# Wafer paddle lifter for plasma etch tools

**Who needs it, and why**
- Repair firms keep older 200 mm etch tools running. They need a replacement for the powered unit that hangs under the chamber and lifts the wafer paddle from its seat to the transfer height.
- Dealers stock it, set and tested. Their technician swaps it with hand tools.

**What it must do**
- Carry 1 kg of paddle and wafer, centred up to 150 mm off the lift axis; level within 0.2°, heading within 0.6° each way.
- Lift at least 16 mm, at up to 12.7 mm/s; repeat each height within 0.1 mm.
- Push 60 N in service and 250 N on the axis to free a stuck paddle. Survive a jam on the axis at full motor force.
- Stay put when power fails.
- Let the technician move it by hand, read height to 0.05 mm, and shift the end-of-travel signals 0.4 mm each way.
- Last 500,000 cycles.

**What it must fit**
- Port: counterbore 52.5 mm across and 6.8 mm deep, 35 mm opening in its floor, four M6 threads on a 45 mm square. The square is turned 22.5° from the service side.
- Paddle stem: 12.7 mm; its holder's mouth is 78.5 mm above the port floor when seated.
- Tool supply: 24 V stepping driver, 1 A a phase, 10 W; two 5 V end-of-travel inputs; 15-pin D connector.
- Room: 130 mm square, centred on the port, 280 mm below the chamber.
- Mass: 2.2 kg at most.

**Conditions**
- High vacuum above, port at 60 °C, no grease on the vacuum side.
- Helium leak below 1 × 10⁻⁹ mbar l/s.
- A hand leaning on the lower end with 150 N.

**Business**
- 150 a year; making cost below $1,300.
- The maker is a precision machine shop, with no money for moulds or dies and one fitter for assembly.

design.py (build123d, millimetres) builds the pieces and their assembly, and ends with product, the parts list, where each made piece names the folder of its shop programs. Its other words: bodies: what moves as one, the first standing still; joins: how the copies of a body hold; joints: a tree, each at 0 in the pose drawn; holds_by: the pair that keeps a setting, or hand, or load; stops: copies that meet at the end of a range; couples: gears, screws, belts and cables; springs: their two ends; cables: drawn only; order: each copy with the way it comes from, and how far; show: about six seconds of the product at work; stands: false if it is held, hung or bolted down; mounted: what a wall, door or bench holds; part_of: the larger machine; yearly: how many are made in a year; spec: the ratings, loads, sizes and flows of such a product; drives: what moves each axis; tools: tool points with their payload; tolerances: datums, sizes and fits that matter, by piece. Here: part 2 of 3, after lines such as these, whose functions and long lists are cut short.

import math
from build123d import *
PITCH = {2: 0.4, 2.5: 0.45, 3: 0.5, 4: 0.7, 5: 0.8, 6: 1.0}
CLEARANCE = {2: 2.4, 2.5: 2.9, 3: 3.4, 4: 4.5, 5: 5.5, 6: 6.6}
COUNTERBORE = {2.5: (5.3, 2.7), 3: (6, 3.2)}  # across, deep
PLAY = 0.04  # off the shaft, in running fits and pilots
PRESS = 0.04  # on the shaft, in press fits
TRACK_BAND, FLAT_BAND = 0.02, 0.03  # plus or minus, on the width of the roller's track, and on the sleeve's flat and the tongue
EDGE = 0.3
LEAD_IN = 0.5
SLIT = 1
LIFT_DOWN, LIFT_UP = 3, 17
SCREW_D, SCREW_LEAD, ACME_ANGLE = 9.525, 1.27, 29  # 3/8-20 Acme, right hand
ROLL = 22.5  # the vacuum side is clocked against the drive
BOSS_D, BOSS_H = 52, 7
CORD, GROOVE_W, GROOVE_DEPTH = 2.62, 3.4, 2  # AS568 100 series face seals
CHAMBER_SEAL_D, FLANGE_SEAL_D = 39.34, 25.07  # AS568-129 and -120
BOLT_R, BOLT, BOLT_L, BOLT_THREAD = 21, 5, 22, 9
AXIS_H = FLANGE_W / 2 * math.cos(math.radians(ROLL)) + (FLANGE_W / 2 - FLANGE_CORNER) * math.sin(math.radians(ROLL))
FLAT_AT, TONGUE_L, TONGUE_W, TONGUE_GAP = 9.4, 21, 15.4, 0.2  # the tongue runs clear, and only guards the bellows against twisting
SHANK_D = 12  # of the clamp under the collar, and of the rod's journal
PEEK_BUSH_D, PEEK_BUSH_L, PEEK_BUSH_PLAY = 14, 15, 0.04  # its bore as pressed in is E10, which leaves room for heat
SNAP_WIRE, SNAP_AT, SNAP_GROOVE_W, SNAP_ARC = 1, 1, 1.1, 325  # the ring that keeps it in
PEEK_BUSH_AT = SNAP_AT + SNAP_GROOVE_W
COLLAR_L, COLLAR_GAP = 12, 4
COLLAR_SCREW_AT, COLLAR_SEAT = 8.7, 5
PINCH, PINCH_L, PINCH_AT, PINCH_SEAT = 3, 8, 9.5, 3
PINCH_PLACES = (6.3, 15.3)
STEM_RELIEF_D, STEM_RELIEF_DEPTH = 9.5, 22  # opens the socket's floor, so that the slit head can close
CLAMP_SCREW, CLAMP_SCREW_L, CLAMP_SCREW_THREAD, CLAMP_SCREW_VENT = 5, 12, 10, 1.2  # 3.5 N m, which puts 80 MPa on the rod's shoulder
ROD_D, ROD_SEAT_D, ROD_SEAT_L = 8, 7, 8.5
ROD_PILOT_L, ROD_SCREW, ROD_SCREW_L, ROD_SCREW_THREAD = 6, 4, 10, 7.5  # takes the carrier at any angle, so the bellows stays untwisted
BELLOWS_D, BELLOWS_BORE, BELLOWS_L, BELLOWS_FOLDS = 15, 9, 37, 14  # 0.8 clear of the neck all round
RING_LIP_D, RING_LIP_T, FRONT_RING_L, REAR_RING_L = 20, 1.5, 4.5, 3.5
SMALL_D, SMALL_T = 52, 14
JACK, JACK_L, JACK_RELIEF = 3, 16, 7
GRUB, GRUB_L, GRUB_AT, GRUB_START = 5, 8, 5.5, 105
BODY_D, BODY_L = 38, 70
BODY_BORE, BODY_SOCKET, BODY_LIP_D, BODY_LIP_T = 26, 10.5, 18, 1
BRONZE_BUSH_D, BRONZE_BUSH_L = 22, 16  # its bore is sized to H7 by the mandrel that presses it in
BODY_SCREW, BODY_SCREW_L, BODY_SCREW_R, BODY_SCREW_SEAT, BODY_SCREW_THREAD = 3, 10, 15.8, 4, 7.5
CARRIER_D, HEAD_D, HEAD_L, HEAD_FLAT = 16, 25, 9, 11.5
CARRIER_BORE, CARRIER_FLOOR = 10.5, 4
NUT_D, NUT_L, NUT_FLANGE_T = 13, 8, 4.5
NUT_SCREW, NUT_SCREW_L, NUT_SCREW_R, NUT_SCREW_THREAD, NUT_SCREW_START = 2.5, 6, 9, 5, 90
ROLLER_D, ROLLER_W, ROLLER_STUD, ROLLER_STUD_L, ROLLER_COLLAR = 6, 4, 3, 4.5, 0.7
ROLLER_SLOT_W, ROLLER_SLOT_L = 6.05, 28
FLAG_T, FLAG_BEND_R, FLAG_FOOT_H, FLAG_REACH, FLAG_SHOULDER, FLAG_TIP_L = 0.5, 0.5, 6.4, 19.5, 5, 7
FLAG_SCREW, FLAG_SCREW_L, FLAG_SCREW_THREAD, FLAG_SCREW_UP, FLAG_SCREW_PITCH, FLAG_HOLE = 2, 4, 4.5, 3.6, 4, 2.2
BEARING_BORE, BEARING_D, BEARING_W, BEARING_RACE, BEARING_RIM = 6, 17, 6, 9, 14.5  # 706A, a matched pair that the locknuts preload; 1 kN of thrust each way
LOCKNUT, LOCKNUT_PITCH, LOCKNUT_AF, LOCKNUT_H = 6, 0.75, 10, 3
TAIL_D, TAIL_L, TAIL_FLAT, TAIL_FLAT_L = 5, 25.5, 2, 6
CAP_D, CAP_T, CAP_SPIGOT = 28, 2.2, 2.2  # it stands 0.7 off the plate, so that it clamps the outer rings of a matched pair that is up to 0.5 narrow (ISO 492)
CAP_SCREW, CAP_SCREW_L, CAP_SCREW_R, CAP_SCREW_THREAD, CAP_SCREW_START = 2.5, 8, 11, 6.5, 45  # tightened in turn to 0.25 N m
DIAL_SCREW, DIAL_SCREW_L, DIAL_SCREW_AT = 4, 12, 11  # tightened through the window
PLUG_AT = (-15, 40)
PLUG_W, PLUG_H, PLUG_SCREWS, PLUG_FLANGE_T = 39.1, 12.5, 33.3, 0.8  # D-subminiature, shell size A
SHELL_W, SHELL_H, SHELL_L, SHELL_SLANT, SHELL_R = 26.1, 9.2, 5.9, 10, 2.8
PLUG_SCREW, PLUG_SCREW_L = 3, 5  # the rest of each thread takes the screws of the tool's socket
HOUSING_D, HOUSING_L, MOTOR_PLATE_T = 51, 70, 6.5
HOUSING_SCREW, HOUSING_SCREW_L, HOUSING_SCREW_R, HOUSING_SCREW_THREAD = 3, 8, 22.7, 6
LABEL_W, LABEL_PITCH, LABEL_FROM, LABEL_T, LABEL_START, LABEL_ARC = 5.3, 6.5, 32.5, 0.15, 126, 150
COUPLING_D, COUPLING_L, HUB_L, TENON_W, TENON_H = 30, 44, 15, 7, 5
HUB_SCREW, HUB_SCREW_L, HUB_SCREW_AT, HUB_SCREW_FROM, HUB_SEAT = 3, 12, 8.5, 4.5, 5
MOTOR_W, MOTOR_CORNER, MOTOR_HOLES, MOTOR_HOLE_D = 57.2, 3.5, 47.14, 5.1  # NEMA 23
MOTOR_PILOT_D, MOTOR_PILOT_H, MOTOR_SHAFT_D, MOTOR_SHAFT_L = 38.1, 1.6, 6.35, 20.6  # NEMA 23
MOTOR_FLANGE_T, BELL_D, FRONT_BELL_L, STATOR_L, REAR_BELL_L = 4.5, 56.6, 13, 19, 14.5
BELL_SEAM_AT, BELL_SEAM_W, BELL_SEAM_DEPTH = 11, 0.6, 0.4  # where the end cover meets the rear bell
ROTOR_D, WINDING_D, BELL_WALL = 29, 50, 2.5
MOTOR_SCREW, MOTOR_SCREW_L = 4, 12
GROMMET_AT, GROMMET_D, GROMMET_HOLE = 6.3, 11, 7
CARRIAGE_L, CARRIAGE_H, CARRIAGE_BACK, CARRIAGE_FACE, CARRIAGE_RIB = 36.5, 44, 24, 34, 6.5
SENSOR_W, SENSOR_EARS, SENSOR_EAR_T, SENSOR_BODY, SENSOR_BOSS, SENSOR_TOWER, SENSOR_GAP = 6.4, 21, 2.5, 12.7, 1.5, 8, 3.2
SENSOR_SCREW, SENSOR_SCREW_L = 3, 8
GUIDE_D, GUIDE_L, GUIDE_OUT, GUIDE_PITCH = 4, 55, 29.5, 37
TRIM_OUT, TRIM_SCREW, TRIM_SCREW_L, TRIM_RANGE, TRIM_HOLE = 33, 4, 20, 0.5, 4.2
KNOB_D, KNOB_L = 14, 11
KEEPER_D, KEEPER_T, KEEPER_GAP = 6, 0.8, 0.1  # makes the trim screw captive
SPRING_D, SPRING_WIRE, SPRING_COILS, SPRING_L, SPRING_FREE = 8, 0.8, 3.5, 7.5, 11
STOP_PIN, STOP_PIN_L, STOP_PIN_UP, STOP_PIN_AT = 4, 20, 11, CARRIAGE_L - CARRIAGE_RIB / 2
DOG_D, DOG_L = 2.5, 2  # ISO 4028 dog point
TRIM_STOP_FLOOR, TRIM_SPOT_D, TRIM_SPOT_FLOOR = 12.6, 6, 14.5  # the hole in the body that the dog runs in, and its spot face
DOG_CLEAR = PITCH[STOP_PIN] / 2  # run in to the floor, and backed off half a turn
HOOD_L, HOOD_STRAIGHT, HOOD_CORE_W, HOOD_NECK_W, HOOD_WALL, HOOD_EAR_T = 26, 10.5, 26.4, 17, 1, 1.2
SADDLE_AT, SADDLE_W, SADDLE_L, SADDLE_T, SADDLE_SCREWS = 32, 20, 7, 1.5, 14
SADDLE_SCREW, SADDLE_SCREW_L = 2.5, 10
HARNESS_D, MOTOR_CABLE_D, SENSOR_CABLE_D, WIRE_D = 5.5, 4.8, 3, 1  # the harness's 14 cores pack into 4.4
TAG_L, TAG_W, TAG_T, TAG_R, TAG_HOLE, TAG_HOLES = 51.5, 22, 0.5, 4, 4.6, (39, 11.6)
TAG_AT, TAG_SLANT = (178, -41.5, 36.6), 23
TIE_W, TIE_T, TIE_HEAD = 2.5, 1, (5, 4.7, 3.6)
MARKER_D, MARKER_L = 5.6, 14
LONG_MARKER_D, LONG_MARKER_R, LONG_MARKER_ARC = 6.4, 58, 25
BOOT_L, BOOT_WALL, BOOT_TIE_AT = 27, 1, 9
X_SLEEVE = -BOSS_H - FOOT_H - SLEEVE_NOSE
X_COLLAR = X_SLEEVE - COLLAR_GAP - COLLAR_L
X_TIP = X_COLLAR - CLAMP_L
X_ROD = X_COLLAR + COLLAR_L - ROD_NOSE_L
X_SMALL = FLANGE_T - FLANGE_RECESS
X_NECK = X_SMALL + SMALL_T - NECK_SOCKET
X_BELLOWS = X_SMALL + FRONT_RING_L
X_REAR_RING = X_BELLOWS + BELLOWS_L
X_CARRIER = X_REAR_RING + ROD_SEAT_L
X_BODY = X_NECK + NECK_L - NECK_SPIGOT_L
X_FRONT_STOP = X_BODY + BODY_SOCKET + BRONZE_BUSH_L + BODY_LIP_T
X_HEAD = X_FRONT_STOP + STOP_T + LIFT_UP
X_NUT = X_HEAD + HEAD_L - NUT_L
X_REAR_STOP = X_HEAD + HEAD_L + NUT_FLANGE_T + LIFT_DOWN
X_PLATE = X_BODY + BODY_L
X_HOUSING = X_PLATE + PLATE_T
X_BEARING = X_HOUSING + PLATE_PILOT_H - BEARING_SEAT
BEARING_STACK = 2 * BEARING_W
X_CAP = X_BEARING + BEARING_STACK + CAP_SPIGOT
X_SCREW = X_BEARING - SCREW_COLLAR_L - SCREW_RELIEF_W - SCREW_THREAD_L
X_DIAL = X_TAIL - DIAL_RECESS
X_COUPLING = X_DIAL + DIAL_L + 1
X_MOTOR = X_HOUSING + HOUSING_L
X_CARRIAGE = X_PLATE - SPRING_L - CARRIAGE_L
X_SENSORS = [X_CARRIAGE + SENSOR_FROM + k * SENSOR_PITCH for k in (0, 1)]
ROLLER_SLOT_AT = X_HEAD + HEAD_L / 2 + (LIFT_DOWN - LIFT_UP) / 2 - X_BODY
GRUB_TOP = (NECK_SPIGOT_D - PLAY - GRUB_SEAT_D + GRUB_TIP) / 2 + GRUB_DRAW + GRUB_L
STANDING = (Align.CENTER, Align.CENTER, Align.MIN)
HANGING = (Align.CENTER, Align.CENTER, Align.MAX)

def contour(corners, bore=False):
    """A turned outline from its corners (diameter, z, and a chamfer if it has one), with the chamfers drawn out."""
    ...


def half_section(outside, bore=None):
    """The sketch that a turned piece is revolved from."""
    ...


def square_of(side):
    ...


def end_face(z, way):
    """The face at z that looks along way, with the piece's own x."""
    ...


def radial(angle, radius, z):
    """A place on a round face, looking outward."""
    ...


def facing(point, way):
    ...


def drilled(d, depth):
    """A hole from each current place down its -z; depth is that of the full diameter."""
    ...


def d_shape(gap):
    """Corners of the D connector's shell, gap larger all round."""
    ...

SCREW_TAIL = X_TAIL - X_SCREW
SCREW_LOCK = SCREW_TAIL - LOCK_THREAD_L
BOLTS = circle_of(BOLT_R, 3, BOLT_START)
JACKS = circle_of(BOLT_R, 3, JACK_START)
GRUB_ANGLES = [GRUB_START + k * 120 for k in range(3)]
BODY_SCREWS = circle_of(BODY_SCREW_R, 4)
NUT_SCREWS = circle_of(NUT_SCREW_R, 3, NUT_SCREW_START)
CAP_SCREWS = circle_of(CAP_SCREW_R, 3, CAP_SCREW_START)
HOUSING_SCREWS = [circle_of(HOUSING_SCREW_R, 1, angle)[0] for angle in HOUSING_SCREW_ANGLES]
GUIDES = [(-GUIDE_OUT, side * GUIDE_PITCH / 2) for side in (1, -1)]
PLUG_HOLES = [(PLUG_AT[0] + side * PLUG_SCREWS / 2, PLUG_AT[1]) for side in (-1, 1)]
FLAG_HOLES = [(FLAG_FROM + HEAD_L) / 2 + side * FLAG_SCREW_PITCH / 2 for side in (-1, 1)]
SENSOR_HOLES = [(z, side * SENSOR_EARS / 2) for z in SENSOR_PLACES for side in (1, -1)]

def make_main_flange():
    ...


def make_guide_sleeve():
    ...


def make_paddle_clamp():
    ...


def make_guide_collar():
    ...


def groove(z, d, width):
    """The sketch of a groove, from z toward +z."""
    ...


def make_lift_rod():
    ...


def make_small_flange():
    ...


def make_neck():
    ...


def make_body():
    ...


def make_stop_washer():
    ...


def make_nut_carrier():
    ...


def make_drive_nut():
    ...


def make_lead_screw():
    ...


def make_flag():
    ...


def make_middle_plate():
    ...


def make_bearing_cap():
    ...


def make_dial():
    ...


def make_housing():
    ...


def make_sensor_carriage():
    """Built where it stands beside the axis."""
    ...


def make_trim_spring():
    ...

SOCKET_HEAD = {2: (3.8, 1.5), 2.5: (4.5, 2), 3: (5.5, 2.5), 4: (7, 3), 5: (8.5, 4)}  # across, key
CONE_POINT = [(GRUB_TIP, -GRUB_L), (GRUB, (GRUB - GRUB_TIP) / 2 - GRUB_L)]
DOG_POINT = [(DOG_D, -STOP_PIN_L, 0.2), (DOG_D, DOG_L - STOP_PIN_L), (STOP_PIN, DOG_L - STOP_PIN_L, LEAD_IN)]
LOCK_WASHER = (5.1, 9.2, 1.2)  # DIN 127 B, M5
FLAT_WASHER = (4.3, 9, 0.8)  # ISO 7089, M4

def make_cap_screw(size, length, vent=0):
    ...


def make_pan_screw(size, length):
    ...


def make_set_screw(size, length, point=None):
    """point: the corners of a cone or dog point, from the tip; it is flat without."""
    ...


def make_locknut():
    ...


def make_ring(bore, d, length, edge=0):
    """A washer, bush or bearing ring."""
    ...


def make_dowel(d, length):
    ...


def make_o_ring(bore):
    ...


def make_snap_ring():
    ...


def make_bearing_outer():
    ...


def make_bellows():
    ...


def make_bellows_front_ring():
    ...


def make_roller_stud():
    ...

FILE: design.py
def make_coupling_hub(bore, tenon_angle):
    """Its back is on z = 0."""
    with BuildPart() as hub:
        Cylinder(COUPLING_D / 2, HUB_L + TENON_H, align=STANDING)
        chamfer(hub.edges().group_by(Axis.Z)[0], LEAD_IN)
        with BuildSketch(Plane.XY.offset(HUB_L)):
            Circle(COUPLING_D)
            Rectangle(2 * COUPLING_D, TENON_W, tenon_angle, mode=Mode.SUBTRACT)
        extrude(amount=TENON_H, mode=Mode.SUBTRACT)
        Hole(bore / 2)
        Box(SLIT, COUPLING_D, 2 * HUB_SCREW_FROM, align=(Align.CENTER, Align.MIN, Align.MIN), mode=Mode.SUBTRACT)
        with Locations((0, 0, 2 * HUB_SCREW_FROM)):
            Box(COUPLING_D, COUPLING_D, SLIT, align=(Align.CENTER, Align.MIN, Align.MIN), mode=Mode.SUBTRACT)
        with Locations(facing((-COUPLING_D / 2, HUB_SCREW_AT, HUB_SCREW_FROM), (-1, 0, 0))):
            drilled(COUNTERBORE[HUB_SCREW][0], COUPLING_D / 2 - HUB_SEAT)
            drilled(CLEARANCE[HUB_SCREW], COUPLING_D / 2)
            drilled(HUB_SCREW, COUPLING_D)
    return hub.part


def make_coupling_disc():
    length = COUPLING_L - 2 * HUB_L
    with BuildPart() as disc:
        Cylinder(COUPLING_D / 2, length, align=STANDING)
        Box(COUPLING_D, TENON_W, TENON_H, align=STANDING, mode=Mode.SUBTRACT)
        with Locations((0, 0, length)):
            Box(TENON_W, COUPLING_D, TENON_H, align=HANGING, mode=Mode.SUBTRACT)
    return disc.part


def make_motor_front_bell():
    with BuildPart() as bell:
        with BuildSketch():
            RectangleRounded(MOTOR_W, MOTOR_W, MOTOR_CORNER)
            with Locations(*square_of(MOTOR_HOLES)):
                Circle(MOTOR_HOLE_D / 2, mode=Mode.SUBTRACT)
        extrude(amount=MOTOR_FLANGE_T)
        Cylinder(BELL_D / 2, FRONT_BELL_L, align=STANDING)
        Cylinder(MOTOR_PILOT_D / 2, MOTOR_PILOT_H, align=HANGING)
        with Locations((0, 0, FRONT_BELL_L)):
            drilled(WINDING_D, FRONT_BELL_L - MOTOR_FLANGE_T)
        Hole((MOTOR_SHAFT_D + PLAY) / 2)
    return bell.part


def make_motor_stator():
    with BuildPart() as stator:
        Cylinder(MOTOR_W / 2, STATOR_L, align=STANDING)
        with Locations((0, 0, STATOR_L / 2)):  # the coils' heads
            Cylinder(WINDING_D / 2 - 2, STATOR_L + 6)
        Hole(ROTOR_D / 2 + 0.15)
    return stator.part


def make_motor_rear_bell():
    with BuildPart() as bell:
        Cylinder(BELL_D / 2, REAR_BELL_L, align=STANDING)
        fillet(bell.edges().group_by(Axis.Z)[-1], 2)
        revolve(groove(BELL_SEAM_AT, BELL_D - 2 * BELL_SEAM_DEPTH, BELL_SEAM_W), Axis.Z, mode=Mode.SUBTRACT)
        with Locations(end_face(0, -1)):
            drilled(WINDING_D, REAR_BELL_L - BELL_WALL)
        with Locations((0, 0, REAR_BELL_L)):  # the bearing's hub
            Cylinder(10, 8, align=HANGING)
        Hole((MOTOR_SHAFT_D + PLAY) / 2)
        with Locations(radial(180, BELL_D / 2, GROMMET_AT)):
            drilled(GROMMET_D, 0.6)
            drilled(GROMMET_HOLE, 5)
    return bell.part


def make_motor_rotor():
    rear = FRONT_BELL_L + STATOR_L
    with BuildPart() as rotor:
        revolve(half_section(contour([(MOTOR_SHAFT_D, -MOTOR_SHAFT_L, LEAD_IN), (MOTOR_SHAFT_D, MOTOR_FLANGE_T), (9, MOTOR_FLANGE_T), (9, FRONT_BELL_L), (ROTOR_D, FRONT_BELL_L), (ROTOR_D, rear),
                                      (9, rear), (9, rear + REAR_BELL_L - 8), (MOTOR_SHAFT_D, rear + REAR_BELL_L - 8), (MOTOR_SHAFT_D, rear + REAR_BELL_L - 1)])), Axis.Z)
    return rotor.part


def make_motor_grommet():
    with BuildPart() as grommet:
        Cylinder(GROMMET_D / 2, 3, align=STANDING)
        fillet(grommet.edges().group_by(Axis.Z)[-1], 1.5)
        Cylinder(GROMMET_HOLE / 2, 3, align=HANGING)
        Hole(MOTOR_CABLE_D / 2 + 0.05)
    return grommet.part


def make_sensor():
    """Its ears lie on z = 0, and its towers point to -z."""
    with BuildPart() as sensor:
        with BuildSketch():
            SlotCenterToCenter(SENSOR_EARS, SENSOR_W, 90)
            with GridLocations(0, SENSOR_EARS, 1, 2):
                Circle(SENSOR_SCREW / 2 + 0.1, mode=Mode.SUBTRACT)
        extrude(amount=SENSOR_EAR_T)
        with BuildSketch(Plane.XY.offset(-SENSOR_TOWER)):
            RectangleRounded(SENSOR_W, SENSOR_BODY, 1)
        extrude(amount=SENSOR_TOWER + SENSOR_EAR_T + SENSOR_BOSS)
        with Locations((0, 0, -1.5)):
            Box(SENSOR_W, SENSOR_GAP, SENSOR_TOWER, align=HANGING, mode=Mode.SUBTRACT)
    return sensor.part


def make_trim_knob():
    with BuildPart() as knob:
        Cylinder(KNOB_D / 2, KNOB_L, align=STANDING)
        fillet(knob.edges().group_by(Axis.Z)[-1], 2)
        with Locations(end_face(0, -1)):
            drilled(SOCKET_HEAD[TRIM_SCREW][0] - 2 * PRESS, TRIM_SCREW - 0.2)
    return knob.part


def make_d_plug():
    """Its flange lies against z = 0, and it mates toward +z."""
    with BuildPart() as plug:
        with BuildSketch():
            RectangleRounded(PLUG_W, PLUG_H, 1)
            with GridLocations(PLUG_SCREWS, 0, 2, 1):
                Circle(PLUG_SCREW / 2 + 0.05, mode=Mode.SUBTRACT)
        extrude(amount=-PLUG_FLANGE_T)
        for gap, mode in ((0, Mode.ADD), (-0.4, Mode.SUBTRACT)):
            with BuildSketch() as shell:
                Polygon(*d_shape(gap), align=None)
                fillet(shell.vertices(), SHELL_R + gap)
            extrude(amount=SHELL_L, mode=mode)
        for count, y in ((8, 1.42), (7, -1.42)):
            with Locations((0, y)), GridLocations(2.74, 0, count, 1):
                Cylinder(0.5, SHELL_L - 0.6, align=STANDING)
        with Locations((0, 0, -PLUG_FLANGE_T)):  # insulator and crimp contacts
            Box(23.5, 9, 6, align=HANGING)
    return plug.part


def hood_plan(inset):
    wide, neck = HOOD_CORE_W / 2 - inset, HOOD_NECK_W / 2 - inset
    side = [(wide, 0), (wide, -HOOD_STRAIGHT), (neck, inset - HOOD_L)]
    return side + [(-x, z) for x, z in side[::-1]]


def saddle_section(side):
    """One half of the cable clamp, seen along the cable."""
    with BuildSketch(Plane.XY.offset(-SADDLE_L / 2)) as section:
        Circle(HARNESS_D / 2 + SADDLE_T)
        Rectangle(SADDLE_W, 4 * SADDLE_T)
        Circle(HARNESS_D / 2, mode=Mode.SUBTRACT)
        Rectangle(SADDLE_W, SADDLE_W, align=(Align.CENTER, Align.MIN if side > 0 else Align.MAX), mode=Mode.INTERSECT)
    return section.sketch


def make_hood():
    """Its mouth is on z = 0, and the cable leaves toward -z."""
    with BuildPart() as hood:
        with BuildSketch(Plane.XZ):
            Polygon(*hood_plan(0), align=None)
            Rectangle(PLUG_W, HOOD_STRAIGHT, align=(Align.CENTER, Align.MAX))
        extrude(amount=PLUG_H / 2, both=True)
        with BuildSketch(Plane.XZ):  # grip ribs on the flanks
            for share in (0.15, 0.45, 0.75):
                x, z = (a + share * (b - a) for a, b in zip(*hood_plan(0)[1:3]))
                with Locations((x, z), (-x, z)):
                    Circle(0.7)
        extrude(amount=PLUG_H / 2 - 1.5, both=True)
        with Locations(*[(side * (HOOD_CORE_W / 2 + 5), 0, -HOOD_EAR_T) for side in (1, -1)]):  # room for the screws
            Box(10, 7, HOOD_STRAIGHT - HOOD_EAR_T, align=HANGING, mode=Mode.SUBTRACT)
        with BuildSketch(Plane.XZ):
            Polygon(*hood_plan(HOOD_WALL), align=None)
        extrude(amount=PLUG_H / 2 - HOOD_WALL, both=True, mode=Mode.SUBTRACT)
        with Locations((0, -HARNESS_D / 2, 1 - HOOD_L)):  # the tab that carries the clamp
            Box(5, SADDLE_T, SADDLE_AT - HOOD_L, align=(Align.CENTER, Align.MAX, Align.MAX))
        extrude(saddle_section(-1).moved(Location((0, 0, -SADDLE_AT))), amount=SADDLE_L)
        with Locations(*[(side * PLUG_SCREWS / 2, 0, 0) for side in (1, -1)]):
            drilled(CLEARANCE[PLUG_SCREW], HOOD_L)
        drilled(HARNESS_D + 0.1, 2 * HOOD_L)
        with Locations(*[facing((side * SADDLE_SCREWS / 2, 0, -SADDLE_AT), (0, 1, 0)) for side in (1, -1)]):
            drilled(SADDLE_SCREW, SADDLE_W)
    return hood.part


def make_hood_saddle():
    with BuildPart() as saddle:
        extrude(saddle_section(1), amount=SADDLE_L)
        with Locations(*[facing((side * SADDLE_SCREWS / 2, 0, 0), (0, -1, 0)) for side in (1, -1)]):
            drilled(CLEARANCE[SADDLE_SCREW], SADDLE_W)
    return saddle.part


def make_label():
    with BuildPart() as label:
        revolve(half_section([(HOUSING_D + 2 * LABEL_T, 0), (HOUSING_D + 2 * LABEL_T, LABEL_W)], [(HOUSING_D, 0), (HOUSING_D, LABEL_W)]), Axis.Z, LABEL_ARC)
    return label.part


def make_tag():
    with BuildPart() as tag:
        with BuildSketch():
            RectangleRounded(TAG_L, TAG_W, TAG_R)
            with GridLocations(*TAG_HOLES, 2, 2):
                Circle(TAG_HOLE / 2, mode=Mode.SUBTRACT)
        extrude(amount=TAG_T)
    return tag.part


def tie_head(y):
    with BuildSketch(Plane.XZ.offset(-y)) as head:
        RectangleRounded(*TIE_HEAD[:2], 1.2)
    extrude(head.sketch, amount=TIE_HEAD[2])


def make_tie(d, apart):
    """Drawn round two cables that run along z, one above the other; the head is at -y."""
    with BuildPart() as tie:
        with BuildSketch():
            SlotCenterToCenter(apart, d + 2 * TIE_T, 90)
            SlotCenterToCenter(apart, d, 90, mode=Mode.SUBTRACT)
        extrude(amount=TIE_W / 2, both=True)
        tie_head(-(apart + d) / 2 - 0.1)
    return tie.part


def make_tag_tie():
    """Round the motor cable, which runs along z, and through two holes of the tag, which lies at +y."""
    span, r = TAG_HOLES[1] - TAG_HOLE + 0.8, MOTOR_CABLE_D / 2
    with BuildPart() as tie:
        with BuildSketch():
            for grow, mode in ((TIE_T, Mode.ADD), (0, Mode.SUBTRACT)):
                with BuildSketch(mode=mode):
                    Circle(r + grow)
                    with Locations((0, -grow / 2)):
                        Polygon((r + grow, grow / 2), (span / 2 + grow, r), (span / 2 + grow, r + TAG_T + 1.5 * grow), (-span / 2 - grow, r + TAG_T + 1.5 * grow), (-span / 2 - grow, r), (-r - grow, grow / 2), align=None)
        extrude(amount=TIE_W / 2, both=True)
        tie_head(-MOTOR_CABLE_D / 2 - 0.1)
    return tie.part


def make_motor_marker():
    """It starts along z, and follows the cable's bend toward y."""
    with BuildPart() as marker:
        with BuildSketch():
            Circle(LONG_MARKER_D / 2)
            Circle(MOTOR_CABLE_D / 2 + 0.05, mode=Mode.SUBTRACT)
        revolve(axis=Axis((0, LONG_MARKER_R, 0), (-1, 0, 0)), revolution_arc=LONG_MARKER_ARC)
    return marker.part


def make_splice_boot():
    with BuildPart() as boot:
        with BuildSketch():
            SlotCenterToCenter(HARNESS_D, HARNESS_D + 2 * BOOT_WALL, 90)
        extrude(amount=BOOT_L)
        fillet(boot.edges().filter_by(Plane.XY), BOOT_WALL / 2)
        with BuildSketch():
            SlotCenterToCenter(HARNESS_D, HARNESS_D + 0.1, 90)
        extrude(amount=BOOT_L, mode=Mode.SUBTRACT)
    return boot.part


# ================================================================ places
def drive(x, u=0, v=0):
    """A piece's place at station x on the drive side, u to the back and v up."""
    return Location(Plane((x, u, AXIS_H + v), (0, 1, 0), (1, 0, 0)))


def vacuum(x, u=0, v=0):
    """The same on the vacuum side."""
    return drive(x) * Rot(0, 0, ROLL) * Pos(u, v)


def spot(x, u=0, v=0):
    return Vector(x, u, AXIS_H + v)


FLIP = Rot(180, 0, 0)
TO_FRONT, TO_BACK, TO_TOP, TO_BOTTOM = Rot(0, -90, 0), Rot(0, 90, 0), Rot(-90, 0, 0), Rot(90, 0, 0)
REAR_HUB = drive(X_COUPLING + COUPLING_L) * Rot(0, 180, 0)
HUB_SCREW_PLACE = Pos(-HUB_SEAT, HUB_SCREW_AT, HUB_SCREW_FROM) * TO_FRONT
X_REAR_BELL = X_MOTOR + FRONT_BELL_L + STATOR_L
X_HOOD = X_PLATE - PLUG_FLANGE_T


def fitting(point, heading, side):
    """The place of something on a cable: z runs along the cable, and y points to the side named."""
    return Plane(spot(*point), Vector(side).cross(Vector(heading)), heading)


# The harness hangs in a loop in front of the body.
TAG = Plane(spot(*TAG_AT), Vector(1, 0, 0).rotate(Axis.Y, TAG_SLANT), (0, -1, 0))
MOTOR_MARKER = fitting((75.6, -25.5, 32), (-0.55, -0.12, -0.83), (0.4, -0.1, -0.2))
BOOT = fitting((67.3, -28.2, -2.4), (0.35, -0.09, -0.93), (0.2, 1, -0.1))
LEAD_EXITS = [(1.2, 2.6), (-1.2, 0.6)]
LEAD_TIE = fitting((98, -38, -25.3), (0.8, -0.4, 0.45), (-0.4, 0.3, 0.9))
LEAD_MARKERS = [fitting((99.5, -48, -11.5), (-0.6, -0.1, 0.8), (0, 1, 0)), fitting((104.5, -42.5, -19.8), (0.33, -0.2, 0.9), (0, 1, 0))]


def on(plane, x=0, y=0, z=0, way=(0, 0, 1)):
    """A point of a fitting, and a heading there."""
    return plane.from_local_coords((x, y, z)), plane.from_local_coords(way) - plane.origin


def on_marker(share):
    angle = math.radians(share * LONG_MARKER_ARC)
    return on(MOTOR_MARKER, 0, LONG_MARKER_R * (1 - math.cos(angle)), LONG_MARKER_R * math.sin(angle), (0, -math.sin(angle), -math.cos(angle)))


def cable(d, finish, *points, ends_on="frame"):
    """Each point is a place, or a place and the cable's heading there."""
    places = [p[0] if isinstance(p, tuple) else p for p in points]
    through = []
    for k, point in enumerate(points):
        heading = Vector(point[1]) if isinstance(point, tuple) else (places[k + 1] - places[k]).normalized() + (places[k] - places[k - 1]).normalized()
        through.append([ends_on if k == len(points) - 1 else "frame", [round(c, 2) for c in places[k]], [round(c, 3) for c in heading.normalized()]])
    return {"d": d, "finish": finish, "through": through}


def sensor_wires(marker, x):
    """Anode, cathode, collector and emitter, from a marker into the back of its sensor."""
    half = WIRE_D / 2 + 0.05
    back = -CARRIAGE_FACE - SENSOR_EAR_T - SENSOR_BOSS
    return [cable(WIRE_D, colour + " plastic", on(marker, u * half, v * half, MARKER_L - 3), on(marker, u * half, v * half, MARKER_L), (spot(x + 1.3 * u, back, 4 - 1.2 * v), (0, 1, 0.2)), ends_on="carriage")
            for colour, (u, v) in zip(("black", "green", "white", "red"), square_of(2))]


if __name__ == "__main__":
    bearing_inner, bearing_outer = make_ring(BEARING_BORE, BEARING_RACE, BEARING_W, 0.2), make_bearing_outer()
    stop_washer, sensor, label, tag_tie, marker = make_stop_washer(), make_sensor(), make_label(), make_tag_tie(), make_ring(SENSOR_CABLE_D + 0.1, MARKER_D, MARKER_L)
    pinch_screw, hub_screw = make_cap_screw(PINCH, PINCH_L), make_cap_screw(HUB_SCREW, HUB_SCREW_L)
    bearings = (X_BEARING, X_BEARING + BEARING_W)
    assembly = Compound(children=[
        vacuum(0) * make_main_flange(),  # Main flange-1
        vacuum(X_SLEEVE) * make_guide_sleeve(),  # Guide sleeve-1
        vacuum(X_SLEEVE + PEEK_BUSH_AT) * make_ring(SHANK_D + PEEK_BUSH_PLAY, PEEK_BUSH_D + PRESS, PEEK_BUSH_L, EDGE),  # Vacuum bush-1
        vacuum(X_SLEEVE + SNAP_AT + SNAP_GROOVE_W / 2) * make_snap_ring(),  # Bush ring-1
        vacuum(-BOSS_H + GROOVE_DEPTH - CORD / 2) * make_o_ring(CHAMBER_SEAL_D),  # Chamber O-ring-1
        vacuum(X_SMALL - GROOVE_DEPTH / 2) * make_o_ring(FLANGE_SEAL_D),  # Flange O-ring-1
        vacuum(X_SMALL) * make_small_flange(),  # Small flange-1
        *[vacuum(X_SMALL + SMALL_T, u, v) * make_ring(*LOCK_WASHER) for u, v in BOLTS],  # Flange washer
        *[vacuum(X_SMALL + SMALL_T + LOCK_WASHER[2], u, v) * make_cap_screw(BOLT, BOLT_L) for u, v in BOLTS],  # Flange screw
        *[vacuum(X_SMALL + JACK_L, u, v) * make_cap_screw(JACK, JACK_L) for u, v in JACKS],  # Jack screw
        drive(X_NECK) * make_neck(),  # Neck-1
        vacuum(X_TIP) * make_paddle_clamp(),  # Paddle clamp-1
        *[vacuum(X_TIP + z, -PINCH_SEAT, PINCH_AT) * TO_FRONT * pinch_screw for z in PINCH_PLACES],  # Pinch screw
        vacuum(X_TIP + STEM_RELIEF_DEPTH) * FLIP * make_cap_screw(CLAMP_SCREW, CLAMP_SCREW_L, CLAMP_SCREW_VENT),  # Clamp screw-1
        vacuum(X_COLLAR) * make_guide_collar(),  # Guide collar-1
        vacuum(X_COLLAR + COLLAR_L / 2, -COLLAR_SCREW_AT, -COLLAR_SEAT) * TO_BOTTOM * make_cap_screw(PINCH, PINCH_L + 2),  # Collar screw-1
        vacuum(X_ROD) * make_lift_rod(),  # Lift rod-1
        drive(X_SMALL) * make_bellows_front_ring(),  # Bellows front ring-1
        drive(X_BELLOWS) * make_bellows(),  # Bellows-1
        drive(X_REAR_RING) * make_ring(ROD_SEAT_D, BELLOWS_D, REAR_RING_L),  # Bellows rear ring-1
        drive(X_BODY) * make_body(),  # Body-1
        *[drive(X_BODY) * Location(radial(angle, GRUB_TOP, GRUB_AT)) * make_set_screw(GRUB, GRUB_L, CONE_POINT) for angle in GRUB_ANGLES],  # Body set screw
        drive(X_BODY + BODY_SOCKET) * make_ring(CARRIER_D, BRONZE_BUSH_D + PRESS, BRONZE_BUSH_L, 0.4),  # Carrier bush-1
        *[drive(x) * stop_washer for x in (X_FRONT_STOP, X_REAR_STOP)],  # Stop washer
        drive(X_CARRIER) * make_nut_carrier(),  # Nut carrier-1
        drive(X_CARRIER + ROD_PILOT_L + CARRIER_FLOOR) * make_cap_screw(ROD_SCREW, ROD_SCREW_L),  # Rod screw-1
        drive(X_NUT) * make_drive_nut(),  # Drive nut-1
        *[drive(X_NUT + NUT_L + NUT_FLANGE_T - COUNTERBORE[NUT_SCREW][1], u, v) * make_cap_screw(NUT_SCREW, NUT_SCREW_L) for u, v in NUT_SCREWS],  # Nut screw
        drive(X_HEAD + HEAD_L / 2, HEAD_FLAT) * TO_BACK * make_roller_stud(),  # Roller stud-1
        drive(X_HEAD + HEAD_L / 2, HEAD_FLAT + ROLLER_COLLAR) * TO_BACK * make_ring(4 + PLAY, ROLLER_D, ROLLER_W, 0.2),  # Roller-1
        drive(X_HEAD, -HEAD_FLAT) * make_flag(),  # Flag-1
        *[drive(X_HEAD + z, -HEAD_FLAT - FLAG_T, FLAG_SCREW_UP) * TO_FRONT * make_cap_screw(FLAG_SCREW, FLAG_SCREW_L) for z in FLAG_HOLES],  # Flag screw
        drive(X_PLATE) * make_middle_plate(),  # Middle plate-1
        *[drive(X_PLATE + BODY_SCREW_SEAT, u, v) * make_cap_screw(BODY_SCREW, BODY_SCREW_L) for u, v in BODY_SCREWS],  # Body screw
        drive(X_SCREW) * make_lead_screw(),  # Lead screw-1
        *[drive(x) * bearing_inner for x in bearings],  # Bearing inner ring
        *[drive(x) * bearing_outer for x in bearings],  # Bearing outer ring
        *[drive(X_BEARING + BEARING_STACK + k * LOCKNUT_H) * make_locknut() for k in range(2)],  # Locknut
        drive(X_CAP - CAP_SPIGOT) * make_bearing_cap(),  # Bearing cap-1
        *[drive(X_CAP + CAP_T, u, v) * make_cap_screw(CAP_SCREW, CAP_SCREW_L) for u, v in CAP_SCREWS],  # Cap screw
        drive(X_DIAL) * make_dial(),  # Dial-1
        drive(X_DIAL + DIAL_SCREW_AT, -TAIL_FLAT - DIAL_SCREW_L) * TO_FRONT * make_set_screw(DIAL_SCREW, DIAL_SCREW_L),  # Dial set screw-1
        drive(X_COUPLING) * make_coupling_hub(TAIL_D, 0),  # Coupling screw hub-1
        drive(X_COUPLING + HUB_L) * make_coupling_disc(),  # Coupling disc-1
        REAR_HUB * make_coupling_hub(MOTOR_SHAFT_D, 90),  # Coupling motor hub-1
        *[hub * HUB_SCREW_PLACE * hub_screw for hub in (drive(X_COUPLING), REAR_HUB)],  # Hub screw
        drive(X_HOUSING) * make_housing(),  # Housing-1
        *[drive(X_PLATE + COUNTERBORE[HOUSING_SCREW][1], u, v) * FLIP * make_cap_screw(HOUSING_SCREW, HOUSING_SCREW_L) for u, v in HOUSING_SCREWS],  # Housing screw
        *[drive(X_HOUSING + LABEL_FROM + k * LABEL_PITCH) * Rot(0, 0, LABEL_START) * label for k in range(3)],  # Label
        drive(X_MOTOR) * make_motor_front_bell(),  # Motor front bell-1
        drive(X_MOTOR + FRONT_BELL_L) * make_motor_stator(),  # Motor stator-1
        drive(X_REAR_BELL) * make_motor_rear_bell(),  # Motor rear bell-1
        drive(X_MOTOR) * make_motor_rotor(),  # Motor rotor-1
        drive(X_REAR_BELL + GROMMET_AT, 0.6 - BELL_D / 2) * TO_FRONT * make_motor_grommet(),  # Motor grommet-1
        *[drive(X_MOTOR + MOTOR_FLANGE_T, u, v) * make_ring(*FLAT_WASHER) for u, v in square_of(MOTOR_HOLES)],  # Motor washer
        *[drive(X_MOTOR + MOTOR_FLANGE_T + FLAT_WASHER[2], u, v) * make_cap_screw(MOTOR_SCREW, MOTOR_SCREW_L) for u, v in square_of(MOTOR_HOLES)],  # Motor screw
        drive(X_CARRIAGE) * make_sensor_carriage(),  # Sensor carriage-1
        *[drive(X_HOUSING - GUIDE_L, u, v) * make_dowel(GUIDE_D, GUIDE_L) for u, v in GUIDES],  # Guide pin
        drive(X_CARRIAGE + STOP_PIN_AT, -TRIM_STOP_FLOOR - DOG_CLEAR - STOP_PIN_L, STOP_PIN_UP) * TO_FRONT * make_set_screw(STOP_PIN, STOP_PIN_L, DOG_POINT),  # Stop pin-1
        drive(X_PLATE - SPRING_L, -TRIM_OUT) * make_trim_spring(),  # Trim spring-1
        drive(X_HOUSING, -TRIM_OUT) * make_cap_screw(TRIM_SCREW, TRIM_SCREW_L),  # Trim screw-1
        drive(X_PLATE - KEEPER_GAP - KEEPER_T, -TRIM_OUT) * make_ring(TRIM_SCREW - 2 * PRESS, KEEPER_D, KEEPER_T),  # Retaining washer-1
        drive(X_HOUSING + 0.2, -TRIM_OUT) * make_trim_knob(),  # Trim knob-1
        *[drive(x, -CARRIAGE_FACE) * TO_FRONT * sensor for x in X_SENSORS],  # Limit sensor
        *[drive(X_CARRIAGE + z, -CARRIAGE_FACE - SENSOR_EAR_T, v) * TO_FRONT * make_pan_screw(SENSOR_SCREW, SENSOR_SCREW_L) for z, v in SENSOR_HOLES],  # Sensor screw
        drive(X_PLATE, *PLUG_AT) * make_d_plug(),  # D plug-1
        drive(X_HOOD, *PLUG_AT) * make_hood(),  # Hood-1
        drive(X_HOOD - SADDLE_AT, *PLUG_AT) * make_hood_saddle(),  # Hood saddle-1
        *[drive(X_HOOD - SADDLE_AT, PLUG_AT[0] + side * SADDLE_SCREWS / 2, PLUG_AT[1] + 2 * SADDLE_T) * TO_TOP * make_pan_screw(SADDLE_SCREW, SADDLE_SCREW_L) for side in (1, -1)],  # Saddle screw
        *[drive(X_HOOD - HOOD_EAR_T, u, v) * FLIP * make_pan_screw(PLUG_SCREW, PLUG_SCREW_L) for u, v in PLUG_HOLES],  # Plug screw
        Location(MOTOR_MARKER) * make_motor_marker(),  # Motor marker-1
        Location(BOOT) * make_splice_boot(),  # Splice boot-1
        Location(BOOT) * Pos(0, 0, BOOT_TIE_AT) * make_tie(HARNESS_D + 2 * BOOT_WALL, HARNESS_D),  # Harness tie-1
        Location(LEAD_TIE) * make_tie(SENSOR_CABLE_D, SENSOR_CABLE_D + 0.4),  # Lead tie-1
        *[Location(place) * marker for place in LEAD_MARKERS],  # Lead marker
        Location(TAG) * Pos(0, 0, MOTOR_CABLE_D / 2) * make_tag(),  # Tag-1
        *[Location(TAG) * Pos(side * TAG_HOLES[0] / 2, 0) * Rot(0, 90, 90) * tag_tie for side in (-1, 1)],  # Tag tie
    ])


# ================================================================ product
def made(folder, material, finish, **more):
    return {"folder": folder, "material": material, "finish": finish, **more}


def unit(name, material, finish, grams, **more):
    return {"bought": name, "material": material, "finish": finish, "grams": grams, **more}


def stainless(name):
    return {"bought": name, "finish": "stainless steel"}


def cap_screw(size, length):
    return stainless(f"ISO4762 M{size}x{length}")


def thread(male, d, start, end, pitch=None):
    return {"male": male, "d": d, "pitch": pitch or PITCH[d], "from": list(start), "to": list(end)}


def axial(male, d, start, end, pitch=None):
    return thread(male, d, (0, 0, start), (0, 0, end), pitch)


def copies(name, count):
    return [f"{name}-{k + 1}" for k in range(count)]


def put(names, way=None, travel=0, **more):
    return {"put": [names] if isinstance(names, str) else names, **({"from": list(way), "travel": travel} if way else {}), **more}


ALUMINIUM, BLACK = "aluminium 6061-T6", "black anodised"
MOTOR = "round hybrid stepper motor NEMA 23, 57 x 47, 1.8 degrees, 6 leads, 5 V 1 A, 0.38 N m"
COUPLING = "Oldham coupling 30 x 44 with clamp hubs, bores 5 and 6.35, 2.5 N m"
BELLOWS = "edge-welded metal bellows 15 x 9 with weld rings, stroke 22, 0.4 N/mm"
BEARING = "angular contact ball bearing 706A, 6 x 17 x 6, 30 degrees, matched back to back, greased"
ROLLER = "miniature cam follower 6 x 4, stud M3 x 4.5"
HOOD = "metal hood for D-sub 15, straight, with cable clamp"

HUB_THREAD = [thread(False, HUB_SCREW, (SLIT / 2, HUB_SCREW_AT, HUB_SCREW_FROM), (COUPLING_D / 2 - 4, HUB_SCREW_AT, HUB_SCREW_FROM))]
BODY_MID_WALL = (BODY_BORE + BODY_D) / 4
TRACK_FLANKS = [[BODY_MID_WALL, side * ROLLER_SLOT_W / 2, ROLLER_SLOT_AT] for side in (1, -1)]
TIP, TAIL, FRONT, BACK, TOP = (-1, 0, 0), (1, 0, 0), (0, -1, 0), (0, 1, 0), (0, 0, 1)
VACUUM_FRONT, VACUUM_BOTTOM = (Vector(way).rotate(Axis.X, ROLL) for way in (FRONT, (0, 0, -1)))

product = {
    "name": "Wafer paddle lifter",
    "yearly": 150,
    "part_of": "plasma etch tool",
    "stands": False,
    "mounted": ["Main flange-1"],
    "pieces": {
        "Main flange": made("main_flange", ALUMINIUM, "natural anodised aluminium"),
        "Guide sleeve": made("guide_sleeve", ALUMINIUM, "polished aluminium"),
        "Paddle clamp": made("paddle_clamp", ALUMINIUM, "polished aluminium"),
        "Guide collar": made("guide_collar", ALUMINIUM, "natural anodised aluminium"),
        "Lift rod": made("lift_rod", "stainless steel 304", "stainless steel"),
        "Small flange": made("small_flange", "stainless steel 304", "stainless steel"),
        "Neck": made("neck", "stainless steel 304", "polished stainless steel"),
        "Body": made("body", ALUMINIUM, BLACK),
        "Stop washer": made("stop_washer", "acetal (POM)", "white plastic"),
        "Nut carrier": made("nut_carrier", "stainless steel 303", "stainless steel"),
        "Drive nut": made("drive_nut", "phosphor bronze", "bronze"),
        "Lead screw": made("lead_screw", "stainless steel 303", "stainless steel", threads=[axial(True, LOCKNUT, SCREW_TAIL, SCREW_LOCK, LOCKNUT_PITCH)]),
        "Flag": made("flag", "stainless steel 304", "stainless steel"),
        "Middle plate": made("middle_plate", ALUMINIUM, BLACK),
        "Bearing cap": made("bearing_cap", "stainless steel 303", "stainless steel"),
        "Dial": made("dial", ALUMINIUM, BLACK),
        "Housing": made("housing", ALUMINIUM, BLACK),
        "Sensor carriage": made("sensor_carriage", ALUMINIUM, BLACK),
        "Trim spring": made("trim_spring", "stainless steel 304", "stainless steel"),
        "Motor front bell": unit(MOTOR, "die-cast aluminium", "aluminium", 65),
        "Motor stator": unit(MOTOR, "laminated steel", "#3f7ca3 paint", 325),
        "Motor rear bell": unit(MOTOR, "die-cast aluminium", "aluminium", 48),
        "Motor rotor": unit(MOTOR, "steel", "ground steel", 110),
        "Motor grommet": unit(MOTOR, "rubber", "black rubber", 0.4),
        "Coupling screw hub": unit(COUPLING, "aluminium", BLACK, 28, threads=HUB_THREAD),
        "Coupling disc": unit(COUPLING, "acetal", "black plastic", 11),
        "Coupling motor hub": unit(COUPLING, "aluminium", BLACK, 28, threads=HUB_THREAD),
        "Bellows front ring": unit(BELLOWS, "stainless steel 316", "stainless steel", 6.5),
        "Bellows": unit(BELLOWS, "stainless steel 316", "stainless steel", 8, flexible=True),
        "Bellows rear ring": unit(BELLOWS, "stainless steel 316", "stainless steel", 3.9),
        "Bearing inner ring": unit(BEARING, "hardened bearing steel 100Cr6", "ground steel", 1.7),
        "Bearing outer ring": unit(BEARING, "hardened bearing steel 100Cr6", "ground steel", 4.6),
        "Roller stud": unit(ROLLER, "hardened steel", "ground steel", 0.8, threads=[axial(True, ROLLER_STUD, 0, -ROLLER_STUD_L)]),
        "Roller": unit(ROLLER, "hardened steel", "ground steel", 0.5),
        "Vacuum bush": unit("plain bush 12 x 14 x 15, PEEK, dry running", "PEEK", "#8a7d66 plastic", 0.9),
        "Bush ring": unit("round wire snap ring for a 14 bore, wire 1, stainless", "stainless spring steel 301", "stainless steel", 0.25),
        "Carrier bush": unit("sintered bronze bush 16 x 22 x 16", "sintered bronze SINT-A50, oil-soaked", "bronze, brass-coloured", 18.9),
        "Chamber O-ring": {"bought": f"ORING {CHAMBER_SEAL_D}x{CORD}", "material": "rubber FKM", "finish": "black rubber"},
        "Flange O-ring": {"bought": f"ORING {FLANGE_SEAL_D}x{CORD}", "material": "rubber FKM", "finish": "black rubber"},
        "Limit sensor": unit("slotted optical sensor with ears and 4 leads, gap 3.2, aperture 0.25, LED 1.2 V 20 mA", "PC", "black plastic", 2.5),
        "D plug": unit("D-sub connector, 15 pins, male, crimp contacts, 5 A", "steel and PBT", "zinc steel", 9),
        "Hood": unit(HOOD, "steel", "zinc steel", 22, threads=[thread(False, SADDLE_SCREW, (side * SADDLE_SCREWS / 2, 0, -SADDLE_AT), (side * SADDLE_SCREWS / 2, -2 * SADDLE_T, -SADDLE_AT)) for side in (1, -1)]),
        "Hood saddle": unit(HOOD, "steel", "zinc steel", 2.5),
        "Trim knob": unit("press-on knob 14 x 11 for M4 socket screws", "acetal", "#8d8f8a plastic", 2),
        "Retaining washer": unit("push-on retaining washer M4, 6 x 0.8, nylon", "pa66", "natural white nylon", 0.02),
        "Tag": unit("cable tag, marker plate 51 x 22, nylon", "pa66", "white plastic", 0.6),
        **{name: unit("cable tie 2.5 x 100, nylon, 80 N", "pa66", "natural white nylon", 0.2, flexible=True) for name in ("Tag tie", "Harness tie", "Lead tie")},
        "Motor marker": unit("heat-shrink cable marker sleeve 9.5 x 25", "polyolefin", "white plastic", 0.3),
        "Lead marker": unit("heat-shrink cable marker sleeve 6.4 x 14", "polyolefin", "white plastic", 0.2),
        "Splice boot": unit("heat-shrink cable boot 13 x 27 with 6 crimp splices", "polyolefin", "#2a2d2a rubber", 2),
        "Label": unit("self-adhesive label 5 x 67, blank", "polyester", "white plastic", 0.07, flexible=True),
        "Flange washer": unit("spring lock washer M5, DIN 127 B, 5.1 x 9.2 x 1.2", "stainless steel", "stainless steel", 0.4),
        "Motor washer": stainless(f"ISO7089 M{MOTOR_SCREW}"),
        "Locknut": stainless(f"ISO4035 M{LOCKNUT}x{LOCKNUT_PITCH}"),  # two, jammed against each other
        "Guide pin": unit(f"hardened and ground shaft {GUIDE_D} m6 x {GUIDE_L}, steel, sold cut to length", "hardened steel", "ground steel", 5.4),
        "Stop pin": unit(f"socket set screw with dog point M{STOP_PIN} x {STOP_PIN_L}, ISO 4028, 45H", "hardened steel", "steel", 1.5, threads=[axial(True, STOP_PIN, 0, DOG_L - STOP_PIN_L)]),
        "Body set screw": unit(f"socket set screw with cone point M{GRUB} x {GRUB_L}, ISO 4027, 45H", "hardened steel", "blackened steel", 0.8, threads=[axial(True, GRUB, 0, CONE_POINT[1][1])]),
        "Dial set screw": {"bought": f"ISO4026 M{DIAL_SCREW}x{DIAL_SCREW_L}", "finish": "blackened steel"},
        "Clamp screw": unit(f"vented socket cap screw M{CLAMP_SCREW} x {CLAMP_SCREW_L}, A4-80", "stainless steel 316", "stainless steel", 3.4, threads=[axial(True, CLAMP_SCREW, 0, -CLAMP_SCREW_L)]),
        "Sensor screw": stainless(f"ISO7045 M{SENSOR_SCREW}x{SENSOR_SCREW_L}"),  # with a nylon locking patch, seated at 0.15 N m on the polycarbonate ears
        "Saddle screw": stainless(f"ISO7045 M{SADDLE_SCREW}x{SADDLE_SCREW_L}"),
        "Plug screw": {"bought": f"ISO7045 M{PLUG_SCREW}x{PLUG_SCREW_L}", "finish": "brass"},
        "Flange screw": cap_screw(BOLT, BOLT_L),
        "Jack screw": cap_screw(JACK, JACK_L),
        "Pinch screw": cap_screw(PINCH, PINCH_L),
        "Collar screw": cap_screw(PINCH, PINCH_L + 2),
        "Rod screw": cap_screw(ROD_SCREW, ROD_SCREW_L),
        "Nut screw": cap_screw(NUT_SCREW, NUT_SCREW_L),
        "Flag screw": cap_screw(FLAG_SCREW, FLAG_SCREW_L),
        "Body screw": cap_screw(BODY_SCREW, BODY_SCREW_L),
        "Cap screw": cap_screw(CAP_SCREW, CAP_SCREW_L),
        "Hub screw": cap_screw(HUB_SCREW, HUB_SCREW_L),
        "Housing screw": {**cap_screw(HOUSING_SCREW, HOUSING_SCREW_L), "finish": "blackened steel"},
        "Motor screw": cap_screw(MOTOR_SCREW, MOTOR_SCREW_L),
        "Trim screw": cap_screw(TRIM_SCREW, TRIM_SCREW_L),  # with a nylon locking patch, which keeps the setting against a brush of the hand
    },
    "tolerances": {
        "Body": {"datums": [[-BODY_MID_WALL, 0, 0], [0, BODY_BORE / 2, ROLLER_SLOT_AT], TRACK_FLANKS[0]], "features": [{"at": TRACK_FLANKS[1], "place": TRACK_BAND}]},
        "Guide sleeve": {"features": [{"at": [0, FLAT_AT, TONGUE_L / 2], "place": FLAT_BAND}]},
        "Guide collar": {"features": [{"at": [0, FLAT_AT + TONGUE_GAP, COLLAR_L + TONGUE_L / 2], "place": FLAT_BAND}]},
    },
    # Screws on the air side go in with threadlocker, except the trim screw and those of sensors, hood and plug; those in vacuum go in dry.
    "bodies": {
        "frame": ["Main flange-1"],
        "lift": ["Lift rod-1", "Paddle clamp-1", "Clamp screw-1", *copies("Pinch screw", 2), "Guide collar-1", "Collar screw-1", "Bellows rear ring-1", "Nut carrier-1", "Rod screw-1", "Drive nut-1", *copies("Nut screw", 3),
                 "Roller stud-1", "Flag-1", *copies("Flag screw", 2)],
        "roller": ["Roller-1"],
        "screw": ["Lead screw-1", *copies("Bearing inner ring", 2), *copies("Locknut", 2), "Dial-1", "Dial set screw-1", "Coupling screw hub-1", "Coupling disc-1", "Coupling motor hub-1",
                  *copies("Hub screw", 2), "Motor rotor-1"],  # the coupling's disc also floats on its tenons
        "knob": ["Trim screw-1", "Trim knob-1", "Retaining washer-1"],
        "carriage": ["Sensor carriage-1", "Stop pin-1", *copies("Limit sensor", 2), *copies("Sensor screw", 4)],
    },
    "joins": [
        ["Neck-1", "Small flange-1", "weld"],  # TIG, like the two below, which seal the vacuum and are helium tested
        ["Bellows front ring-1", "Small flange-1", "weld"],  # the bellows is welded last, to passivated and cleaned pieces, and sees no bath
        ["Bellows rear ring-1", "Lift rod-1", "weld"],
        ["Guide sleeve-1", "Main flange-1", "press"],
        ["Vacuum bush-1", "Guide sleeve-1", "press"],
        ["Bush ring-1", "Guide sleeve-1", "snap"],  # holds the bush when heat has eased its press
        ["Chamber O-ring-1", "Main flange-1", "press"],
        ["Carrier bush-1", "Body-1", "press"],
        *[[washer, "Body-1", "press"] for washer in copies("Stop washer", 2)],
        *[[pin, "Middle plate-1", "press"] for pin in copies("Guide pin", 2)],
        ["Trim knob-1", "Trim screw-1", "press"],
        ["Retaining washer-1", "Trim screw-1", "press"],
        ["Guide collar-1", "Paddle clamp-1", "clamp"],
        ["Coupling screw hub-1", "Lead screw-1", "clamp"],
        ["Coupling motor hub-1", "Motor rotor-1", "clamp"],
        *[[tie, "Tag-1", "tie"] for tie in copies("Tag tie", 2)],
        ["Harness tie-1", "Splice boot-1", "tie"],
        *[[label, "Housing-1", "glue"] for label in copies("Label", 3)],
    ],
    "joints": [
        {"name": "lift", "type": "slide", "on": "frame", "moves": "lift", "at": spot(X_TIP), "axis": TIP, "range": [-LIFT_DOWN, LIFT_UP]},
        {"name": "screw", "type": "hinge", "on": "frame", "moves": "screw", "at": spot(X_BEARING), "axis": TAIL},
        {"name": "roller", "type": "hinge", "on": "lift", "moves": "roller", "at": spot(X_HEAD + HEAD_L / 2, HEAD_FLAT), "axis": BACK},
        {"name": "trim", "type": "slide", "on": "frame", "moves": "carriage", "at": spot(X_CARRIAGE, -TRIM_OUT), "axis": TAIL, "range": [-TRIM_RANGE, TRIM_RANGE],
         "holds_by": ["Trim spring-1", "Sensor carriage-1"]},
        {"name": "knob", "type": "hinge", "on": "frame", "moves": "knob", "at": spot(X_HOUSING, -TRIM_OUT), "axis": TAIL},
    ],
    "stops": [
        {"joint": "lift", "at": LIFT_UP, "between": ["Nut carrier-1", "Stop washer-1"]},
        {"joint": "lift", "at": -LIFT_DOWN, "between": ["Drive nut-1", "Stop washer-2"]},
        *[{"joint": "trim", "at": side * TRIM_RANGE, "between": ["Stop pin-1", "Body-1"]} for side in (1, -1)],
    ],
    "couples": [
        {"follows": "screw", "drive": "lift", "ratio": 360 / SCREW_LEAD, "between": ["Lead screw-1", "Drive nut-1"]},
        {"follows": "roller", "drive": "lift", "friction": True, "between": ["Roller-1", "Body-1"]},
        {"follows": "knob", "drive": "trim", "ratio": -360 / PITCH[TRIM_SCREW], "between": ["Trim screw-1", "Sensor carriage-1"]},
    ],
    "springs": [
        {"copy": "Bellows-1", "from": ["frame", spot(X_BELLOWS)], "to": ["lift", spot(X_REAR_RING)]},
        {"copy": "Trim spring-1", "from": ["frame", spot(X_PLATE, -TRIM_OUT)], "to": ["carriage", spot(X_PLATE - SPRING_L, -TRIM_OUT)]},
    ],
    # The screw runs in PFPE grease with PTFE, at a friction of 0.08 to 0.12; it locks itself down to 0.045. 60 N is the working load.
    # At 1 A the motor runs with 0.2 N m, which gives 260 N at the highest friction; its 0.38 N m at rest give 670 N at the lowest.
    # 600 rpm give 12.7 mm/s. The tool homes, and runs the last 2 mm at each end, at 2 mm/s.
    "drives": [{"joint": "lift", "by": ["Motor stator-1", "Motor rotor-1"], "rated": 60, "peak": 250, "speed": 12.7, "brake": False}],
    "tools": [{"on": "Paddle clamp-1", "at": spot(X_TIP), "payload_kg": 1}],
